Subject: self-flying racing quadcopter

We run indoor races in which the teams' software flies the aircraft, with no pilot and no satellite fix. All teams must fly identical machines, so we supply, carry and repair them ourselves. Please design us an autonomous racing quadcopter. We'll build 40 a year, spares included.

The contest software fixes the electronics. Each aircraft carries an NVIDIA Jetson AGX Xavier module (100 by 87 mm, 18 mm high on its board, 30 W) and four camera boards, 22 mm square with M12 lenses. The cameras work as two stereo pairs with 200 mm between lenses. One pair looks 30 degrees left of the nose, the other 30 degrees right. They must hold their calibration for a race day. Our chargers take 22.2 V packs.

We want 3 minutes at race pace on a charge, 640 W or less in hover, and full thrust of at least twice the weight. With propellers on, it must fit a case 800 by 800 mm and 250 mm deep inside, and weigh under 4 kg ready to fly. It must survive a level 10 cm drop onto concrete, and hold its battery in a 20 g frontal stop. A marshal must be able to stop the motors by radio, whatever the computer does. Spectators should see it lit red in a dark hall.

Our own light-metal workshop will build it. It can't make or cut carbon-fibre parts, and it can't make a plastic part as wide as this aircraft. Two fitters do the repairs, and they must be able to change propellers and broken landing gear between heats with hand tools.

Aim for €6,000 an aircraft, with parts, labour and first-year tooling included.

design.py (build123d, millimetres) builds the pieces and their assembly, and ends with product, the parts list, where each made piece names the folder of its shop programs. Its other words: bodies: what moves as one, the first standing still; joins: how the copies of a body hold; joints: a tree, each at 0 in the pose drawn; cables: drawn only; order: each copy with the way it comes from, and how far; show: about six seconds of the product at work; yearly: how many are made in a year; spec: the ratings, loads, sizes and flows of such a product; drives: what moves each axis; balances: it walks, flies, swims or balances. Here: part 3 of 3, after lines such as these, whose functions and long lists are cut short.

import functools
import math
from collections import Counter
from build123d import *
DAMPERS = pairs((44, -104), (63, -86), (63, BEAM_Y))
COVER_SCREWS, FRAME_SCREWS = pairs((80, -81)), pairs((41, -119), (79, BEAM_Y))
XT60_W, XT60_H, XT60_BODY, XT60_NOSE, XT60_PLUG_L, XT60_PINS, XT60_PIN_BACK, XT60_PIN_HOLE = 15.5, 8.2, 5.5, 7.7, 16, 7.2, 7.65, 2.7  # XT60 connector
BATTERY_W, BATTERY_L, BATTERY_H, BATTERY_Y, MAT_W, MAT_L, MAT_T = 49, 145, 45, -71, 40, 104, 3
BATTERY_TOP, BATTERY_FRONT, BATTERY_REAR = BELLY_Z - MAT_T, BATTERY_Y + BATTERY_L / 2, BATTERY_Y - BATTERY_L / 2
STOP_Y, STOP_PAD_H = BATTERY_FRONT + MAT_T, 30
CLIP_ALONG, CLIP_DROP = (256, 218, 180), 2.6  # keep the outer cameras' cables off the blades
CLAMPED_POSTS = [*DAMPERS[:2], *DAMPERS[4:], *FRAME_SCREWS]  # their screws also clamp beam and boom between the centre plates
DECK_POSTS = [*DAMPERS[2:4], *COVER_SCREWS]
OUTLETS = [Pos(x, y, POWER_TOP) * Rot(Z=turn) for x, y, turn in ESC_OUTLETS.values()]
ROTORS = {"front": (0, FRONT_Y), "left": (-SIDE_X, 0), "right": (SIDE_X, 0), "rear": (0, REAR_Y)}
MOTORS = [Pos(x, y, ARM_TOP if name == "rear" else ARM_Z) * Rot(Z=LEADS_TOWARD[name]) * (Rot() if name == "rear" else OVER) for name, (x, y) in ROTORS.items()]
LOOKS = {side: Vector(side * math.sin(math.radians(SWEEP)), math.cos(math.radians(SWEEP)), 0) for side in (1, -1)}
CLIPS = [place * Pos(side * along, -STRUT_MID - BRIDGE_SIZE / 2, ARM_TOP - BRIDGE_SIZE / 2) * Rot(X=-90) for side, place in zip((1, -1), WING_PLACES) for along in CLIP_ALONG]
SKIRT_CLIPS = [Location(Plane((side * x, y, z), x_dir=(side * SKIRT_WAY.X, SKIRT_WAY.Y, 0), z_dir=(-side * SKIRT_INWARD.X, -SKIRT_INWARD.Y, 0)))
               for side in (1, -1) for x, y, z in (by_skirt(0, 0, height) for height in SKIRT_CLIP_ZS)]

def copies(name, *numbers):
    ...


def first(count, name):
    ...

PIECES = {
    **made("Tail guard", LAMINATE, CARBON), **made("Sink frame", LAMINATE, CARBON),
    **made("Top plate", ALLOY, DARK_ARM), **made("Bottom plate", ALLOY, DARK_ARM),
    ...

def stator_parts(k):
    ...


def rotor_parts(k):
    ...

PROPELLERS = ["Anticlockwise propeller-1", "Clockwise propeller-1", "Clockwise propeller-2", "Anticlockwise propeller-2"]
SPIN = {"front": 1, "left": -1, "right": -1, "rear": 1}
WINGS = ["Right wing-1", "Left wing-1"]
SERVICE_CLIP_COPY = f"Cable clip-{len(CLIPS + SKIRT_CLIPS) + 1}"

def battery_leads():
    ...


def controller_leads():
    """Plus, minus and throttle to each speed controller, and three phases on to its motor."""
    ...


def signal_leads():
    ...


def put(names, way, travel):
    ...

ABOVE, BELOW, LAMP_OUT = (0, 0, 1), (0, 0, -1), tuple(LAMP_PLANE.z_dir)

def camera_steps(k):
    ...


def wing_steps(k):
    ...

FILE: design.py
def post_steps():
    """Each post is held by its hexagon while its screw is driven."""
    posts = dict(zip(DAMPERS + FRAME_SCREWS + COVER_SCREWS, first(6, "Damper post") + first(6, "Frame spacer")))
    screws = dict(zip(CLAMPED_POSTS + DECK_POSTS, first(8, "Clamp screw") + first(4, "Post screw")))
    return [step for place, screw in screws.items() for step in (put(posts[place], ABOVE, 20), put(screw, BELOW, 25))]


# Every screw that goes into metal without a lock nut is set with medium thread locker.
ORDER = [
    {"put": ["Bottom plate-1"]}, *(put(arm, ABOVE, 20) for arm in ("Cross beam-1", "Front arm-1", "Tail boom-1")),
    {"group": "deck", "steps": [{"put": ["Top plate-1"]}, put(first(4, "Board spacer"), BELOW, 10), put(first(2, "Boom nut"), ABOVE, 10)]}, put("@deck", ABOVE, 20),
    put(first(2, "Boom bolt"), BELOW, 30), put("Battery stop-1", BELOW, 20), put(first(4, "Stack bolt"), BELOW, 30), put(first(4, "Frame nut"), ABOVE, 25),
    *post_steps(),
    put("Slot grommet-1", ABOVE, 15), put(first(2, "Strut"), ABOVE, 20), put(first(4, "Strut bolt"), ABOVE, 25), put(first(4, "Strut nut"), BELOW, 15),
    *(put(stator_parts(k) + rotor_parts(k), BELOW, 20) for k in (1, 2, 3)), put(first(12, "Motor screw"), ABOVE, 20),
    put("Tail guard-1", BELOW, 20), put("Tail leg-1", BELOW, 20), put(first(2, "Tail leg screw"), BELOW, 30),
    put(stator_parts(4) + rotor_parts(4), ABOVE, 20), put(first(4, "Tail screw"), BELOW, 25),
    put("Speed controller-1", ABOVE, 20), put(copies("Speed controller", 2, 3), BELOW, 20), {"put": first(4, "Cable tie"), "in_place": "tied"},
    {"group": "power", "steps": [{"put": ["Power board-1"]}, put("Battery socket-1", BELOW, 15), put(first(4, "Controller socket"), ABOVE, 10)]},
    put("@power", ABOVE, 70), put(first(4, "Board screw"), ABOVE, 20),
    *(put(f"Controller plug-{k}", Plane(outlet).y_dir, XT60_NOSE + 1) for k, outlet in enumerate(OUTLETS, 1)),
    put("Speed controller-4", ABOVE, 20),  # its leads are too short to give way, so it is stuck down once its plug is home
    put(first(2, "Front leg"), BELOW, 20), put(first(4, "Leg screw"), BELOW, 30), put(first(3, "Foot"), BELOW, 15),
    {"put": first(2, "Lead tie"), "in_place": "tied"}, put(SERVICE_CLIP_COPY, BELOW, 10),  # the side leads are drawn straight along the beam before they are tied
    {"group": "controller", "steps": [{"put": ["Flight controller-1"]}, put(first(4, "Controller grommet"), ABOVE, 10)]}, put("@controller", ABOVE, 20),
    put(first(4, "Stack nut"), ABOVE, 15), put("Receiver-1", ABOVE, 20),
    *(step for k in (1, 2, 3, 4) for step in camera_steps(k)), put(first(8, "Bracket screw"), ABOVE, 20),
    put(first(2, "Stereo bridge"), BELOW, 20), put(first(4, "Bridge bolt"), BELOW, 20), put(first(4, "Bridge nut"), ABOVE, 10),
    put(copies("Cable clip", 1, 2, 3), -LOOKS[1], 8), put(copies("Cable clip", 4, 5, 6), -LOOKS[-1], 8),
    put("Rangefinder-1", BELOW, 20), put(first(4, "Rangefinder screw"), ABOVE, 20), put(first(4, "Rangefinder nut"), BELOW, 45),
    {"group": "computer", "steps": [
        {"group": "carrier", "steps": [{"put": ["Carrier board-1"]}, put("Module socket-1", ABOVE, 10)]},
        {"put": ["Heat sink-1"]}, put(first(6, "Damper"), ABOVE, 15), put("Thermal pad-1", BELOW, 10),
        put("Computer module-1", BELOW, 20), put("@carrier", BELOW, 20), put(first(4, "Module screw"), BELOW, 30)]},
    put("@computer", ABOVE, 50), put(first(6, "Damper cap"), ABOVE, 15), put(first(6, "Damper screw"), ABOVE, 20),
    {"group": "sink frame", "steps": [{"put": ["Sink frame-1"]}, put(first(3, "Cover nut"), BELOW, 10)]}, put("@sink frame", ABOVE, 20), put(first(4, "Sink frame screw"), ABOVE, 15),
    {"group": "nose", "steps": [
        {"put": ["Nose canopy-1"]}, put(first(4, "Nose insert"), BELOW, 30), put(first(3, "Lamp insert"), LAMP_OUT, 10),
        put("Lamp board-1", LAMP_OUT, 15), put(first(3, "Lamp screw"), LAMP_OUT, 12),
        *(put(f"Cable clip-{k}", -Plane(clip).z_dir, 8) for k, clip in enumerate(SKIRT_CLIPS, len(CLIPS) + 1))]},  # the camera cables are pressed into them from below, once the nose is on
    put("@nose", ABOVE, 90), put(first(2, "Nose screw") + first(2, "Nose post screw"), BELOW, 60),
    *wing_steps(1), *wing_steps(2), put(first(4, "Wing screw") + first(2, "Spike screw"), BELOW, 30), put(first(2, "Tip screw"), ABOVE, 25), put(copies("Strut nut", 5, 6), BELOW, 15),
    put("Centre cover-1", ABOVE, 40), put("Notch trim-1", ABOVE, 15), put(first(2, "Cover screw") + first(3, "Trim screw"), ABOVE, 35),
    {"group": "pack", "steps": [{"put": ["Battery-1"]}, put("Main fuse-1", (0, -1, 0), 10)]},
    put("Battery mat-1", BELOW, 20), put("Stop pad-1", (0, -1, 0), 10), put("@pack", BELOW, 60), {"put": first(2, "Battery strap"), "in_place": "threaded"},
    put(PROPELLERS[:3], BELOW, 30), put(PROPELLERS[3], ABOVE, 30), put(first(3, "Propeller nut"), BELOW, 15), put("Propeller nut-4", ABOVE, 15),
    put(["Balance plug-1", "Service plug-1"], BELOW, 20),  # these hang on their leads and come with them
    put("Battery plug-1", BELOW, 20),  # last: nothing is live while hands are on the propellers
]

JOINS = [
    *([nut, "Top plate-1", "press"] for nut in first(4, "Board spacer") + first(2, "Boom nut")),
    *([nut, "Sink frame-1", "press"] for nut in first(3, "Cover nut")),
    # The knurled inserts are melted in
    *([insert, "Nose canopy-1", "press"] for insert in first(4, "Nose insert") + first(3, "Lamp insert")),
    *([f"Wing insert-{k + 1}", WINGS[k // 2], "press"] for k in range(4)), *([insert, wing, "press"] for insert, wing in zip(first(2, "Spike insert"), WINGS)),
    *([f"Bracket dowel-{k + 1}", f"Camera bracket-{k // 2 + 1}", "press"] for k in range(8)),
    # Speed controllers, receiver and fuse sit on insulating foam tape; clips, mat and pad are self-adhesive
    *([f"Cable clip-{k + 1}", f"Stereo bridge-{k // len(CLIP_ALONG) + 1}", "glue"] for k in range(len(CLIPS))),
    *([f"Cable clip-{len(CLIPS) + k + 1}", "Nose canopy-1", "glue"] for k in range(len(SKIRT_CLIPS))), [SERVICE_CLIP_COPY, "Top plate-1", "glue"],
    *([esc, arm, "glue"] for esc, arm in zip(first(4, "Speed controller"), ("Front arm-1", "Cross beam-1", "Cross beam-1", "Tail boom-1"))),
    *([tie, held, "tie"] for tie, esc in zip(first(4, "Cable tie"), copies("Speed controller", 3, 2, 3, 2)) for held in (esc, "Cross beam-1")),
    ["Receiver-1", "Top plate-1", "glue"], ["Battery mat-1", "Bottom plate-1", "glue"], ["Stop pad-1", "Battery stop-1", "glue"], ["Main fuse-1", "Battery-1", "glue"],
    *([socket, "Power board-1", "solder"] for socket in ["Battery socket-1", *first(4, "Controller socket")]), ["Module socket-1", "Carrier board-1", "solder"],
    # Sprung contacts hold the plugs, and they pull out by hand
    ["Battery plug-1", "Battery socket-1", "press"], *([f"Controller plug-{k}", f"Controller socket-{k}", "press"] for k in (1, 2, 3, 4)),
    *([strap, "Battery-1", "tie"] for strap in first(2, "Battery strap")),  # drawn tight through a buckle and closed by hook and loop
]


def spin(turns, **faster):
    return {f"{name} rotor": 360 * SPIN[name] * (turns + faster.get(name, 0)) for name in ROTORS}


product = {
    "name": "Autonomous racing quadcopter",
    "yearly": 40,
    "pieces": PIECES,
    "bodies": {"frame": ["Bottom plate-1"], **{f"{name} rotor": [*rotor_parts(k), PROPELLERS[k - 1], f"Propeller nut-{k}"] for k, name in enumerate(ROTORS, 1)}},
    "joins": JOINS,
    "joints": [{"name": f"{name} rotor", "type": "hinge", "on": "frame", "moves": f"{name} rotor", "at": list(motor.position), "axis": [0, 0, 1]} for name, motor in zip(ROTORS, MOTORS)],
    # Direct drive, 0.0106 N m/A: 0.14 N m at 8,300 rpm in hover, 24 A rated; the controllers limit it to 33 A, about 13,000 rpm and 21 N.
    "drives": [{"joint": f"{name} rotor", "by": [f"Motor stator-{k}", f"Magnet ring-{k}"], "rated": 0.25, "peak": 0.35, "speed": 78000, "brake": False} for k, name in enumerate(ROTORS, 1)],
    "balances": True,

    # 22.2 V: battery, 10 AWG leads with a 125 A fuse in the red one, 150 A anti-spark plug (the isolator), power board; 29 A in hover, 135 A at most.
    #   The fuse carries 135 A for longer than a charge lasts, and opens on a short.
    #   The pack has no cut-off, which would drop the aircraft: the flight controller reads its voltage and lands at 3.4 V a cell.
    #   Each motor, 33 A at most: 60 A keyed plug and 14 AWG pair to its 50 A speed controller, three phase wires on, one throttle lead from the flight controller.
    # 15 V 4 A: converter with its own 7 A fuse on the power board, which stops under 17 V; computer, carrier and, through a switch on the carrier, the lamp board.
    #   The sink is cooled by flight and has no fan: while disarmed the computer runs in its 10 W mode, 25 K over the room.
    # 5 V 2 A: converter with its own 2 A fuse on the power board; flight controller and receiver. The service lead brings the battery's voltage out, fused.
    # 5 V 5 A on the carrier: the computer's second rail and the rangefinder. Two supervisors start the computer once 15 V and 5 V stand.
    # 3.3 V 2 A and 1.8 V on the carrier, switched on by the computer: four cameras on one trigger and clock, inertial sensor, wireless link, level shifters.
    # Stop: the receiver's disarm channel and a watchdog on the serial line make the flight controller cut all four throttles.
    # Camera leads are micro-coaxial bundles and the balance lead has several cores; the small plugs at the boards and the braided sleeves are not drawn
    "cables": battery_leads() + controller_leads() + signal_leads(),
    "order": ORDER,
    "show": [
        {"light": True, "seconds": 0.5},
        {"move": spin(1), "seconds": 1.5},
        {"move": spin(5), "seconds": 1.5, "steady": True},
        {"move": spin(10, rear=2), "seconds": 1.5, "steady": True},  # the rear rotor speeds up to pitch forward
        {"move": spin(15, rear=2, left=2), "seconds": 1.5, "steady": True},  # the left one, to bank right
    ],
    "spec": {
        "grams": 3200, "volts": 22.2, "watts": 640, "run_hours": 0.05,
        "loads": [
            {"on": "Battery stop-1", "newtons": 135, "way": [0, 1, 0], "at": [0, STOP_Y, BATTERY_TOP - BATTERY_H / 2]},  # the pack at 20 g
            *({"on": f"Foot-{k}", "newtons": 450, "way": [0, 0, 1]} for k in (1, 2)),  # a level drop of 10 cm
            *({"on": f"Motor base-{k}", "newtons": 22, "way": [0, 0, 1], "at": list(motor.position)} for k, motor in enumerate(MOTORS, 1)),
        ],
    },
}
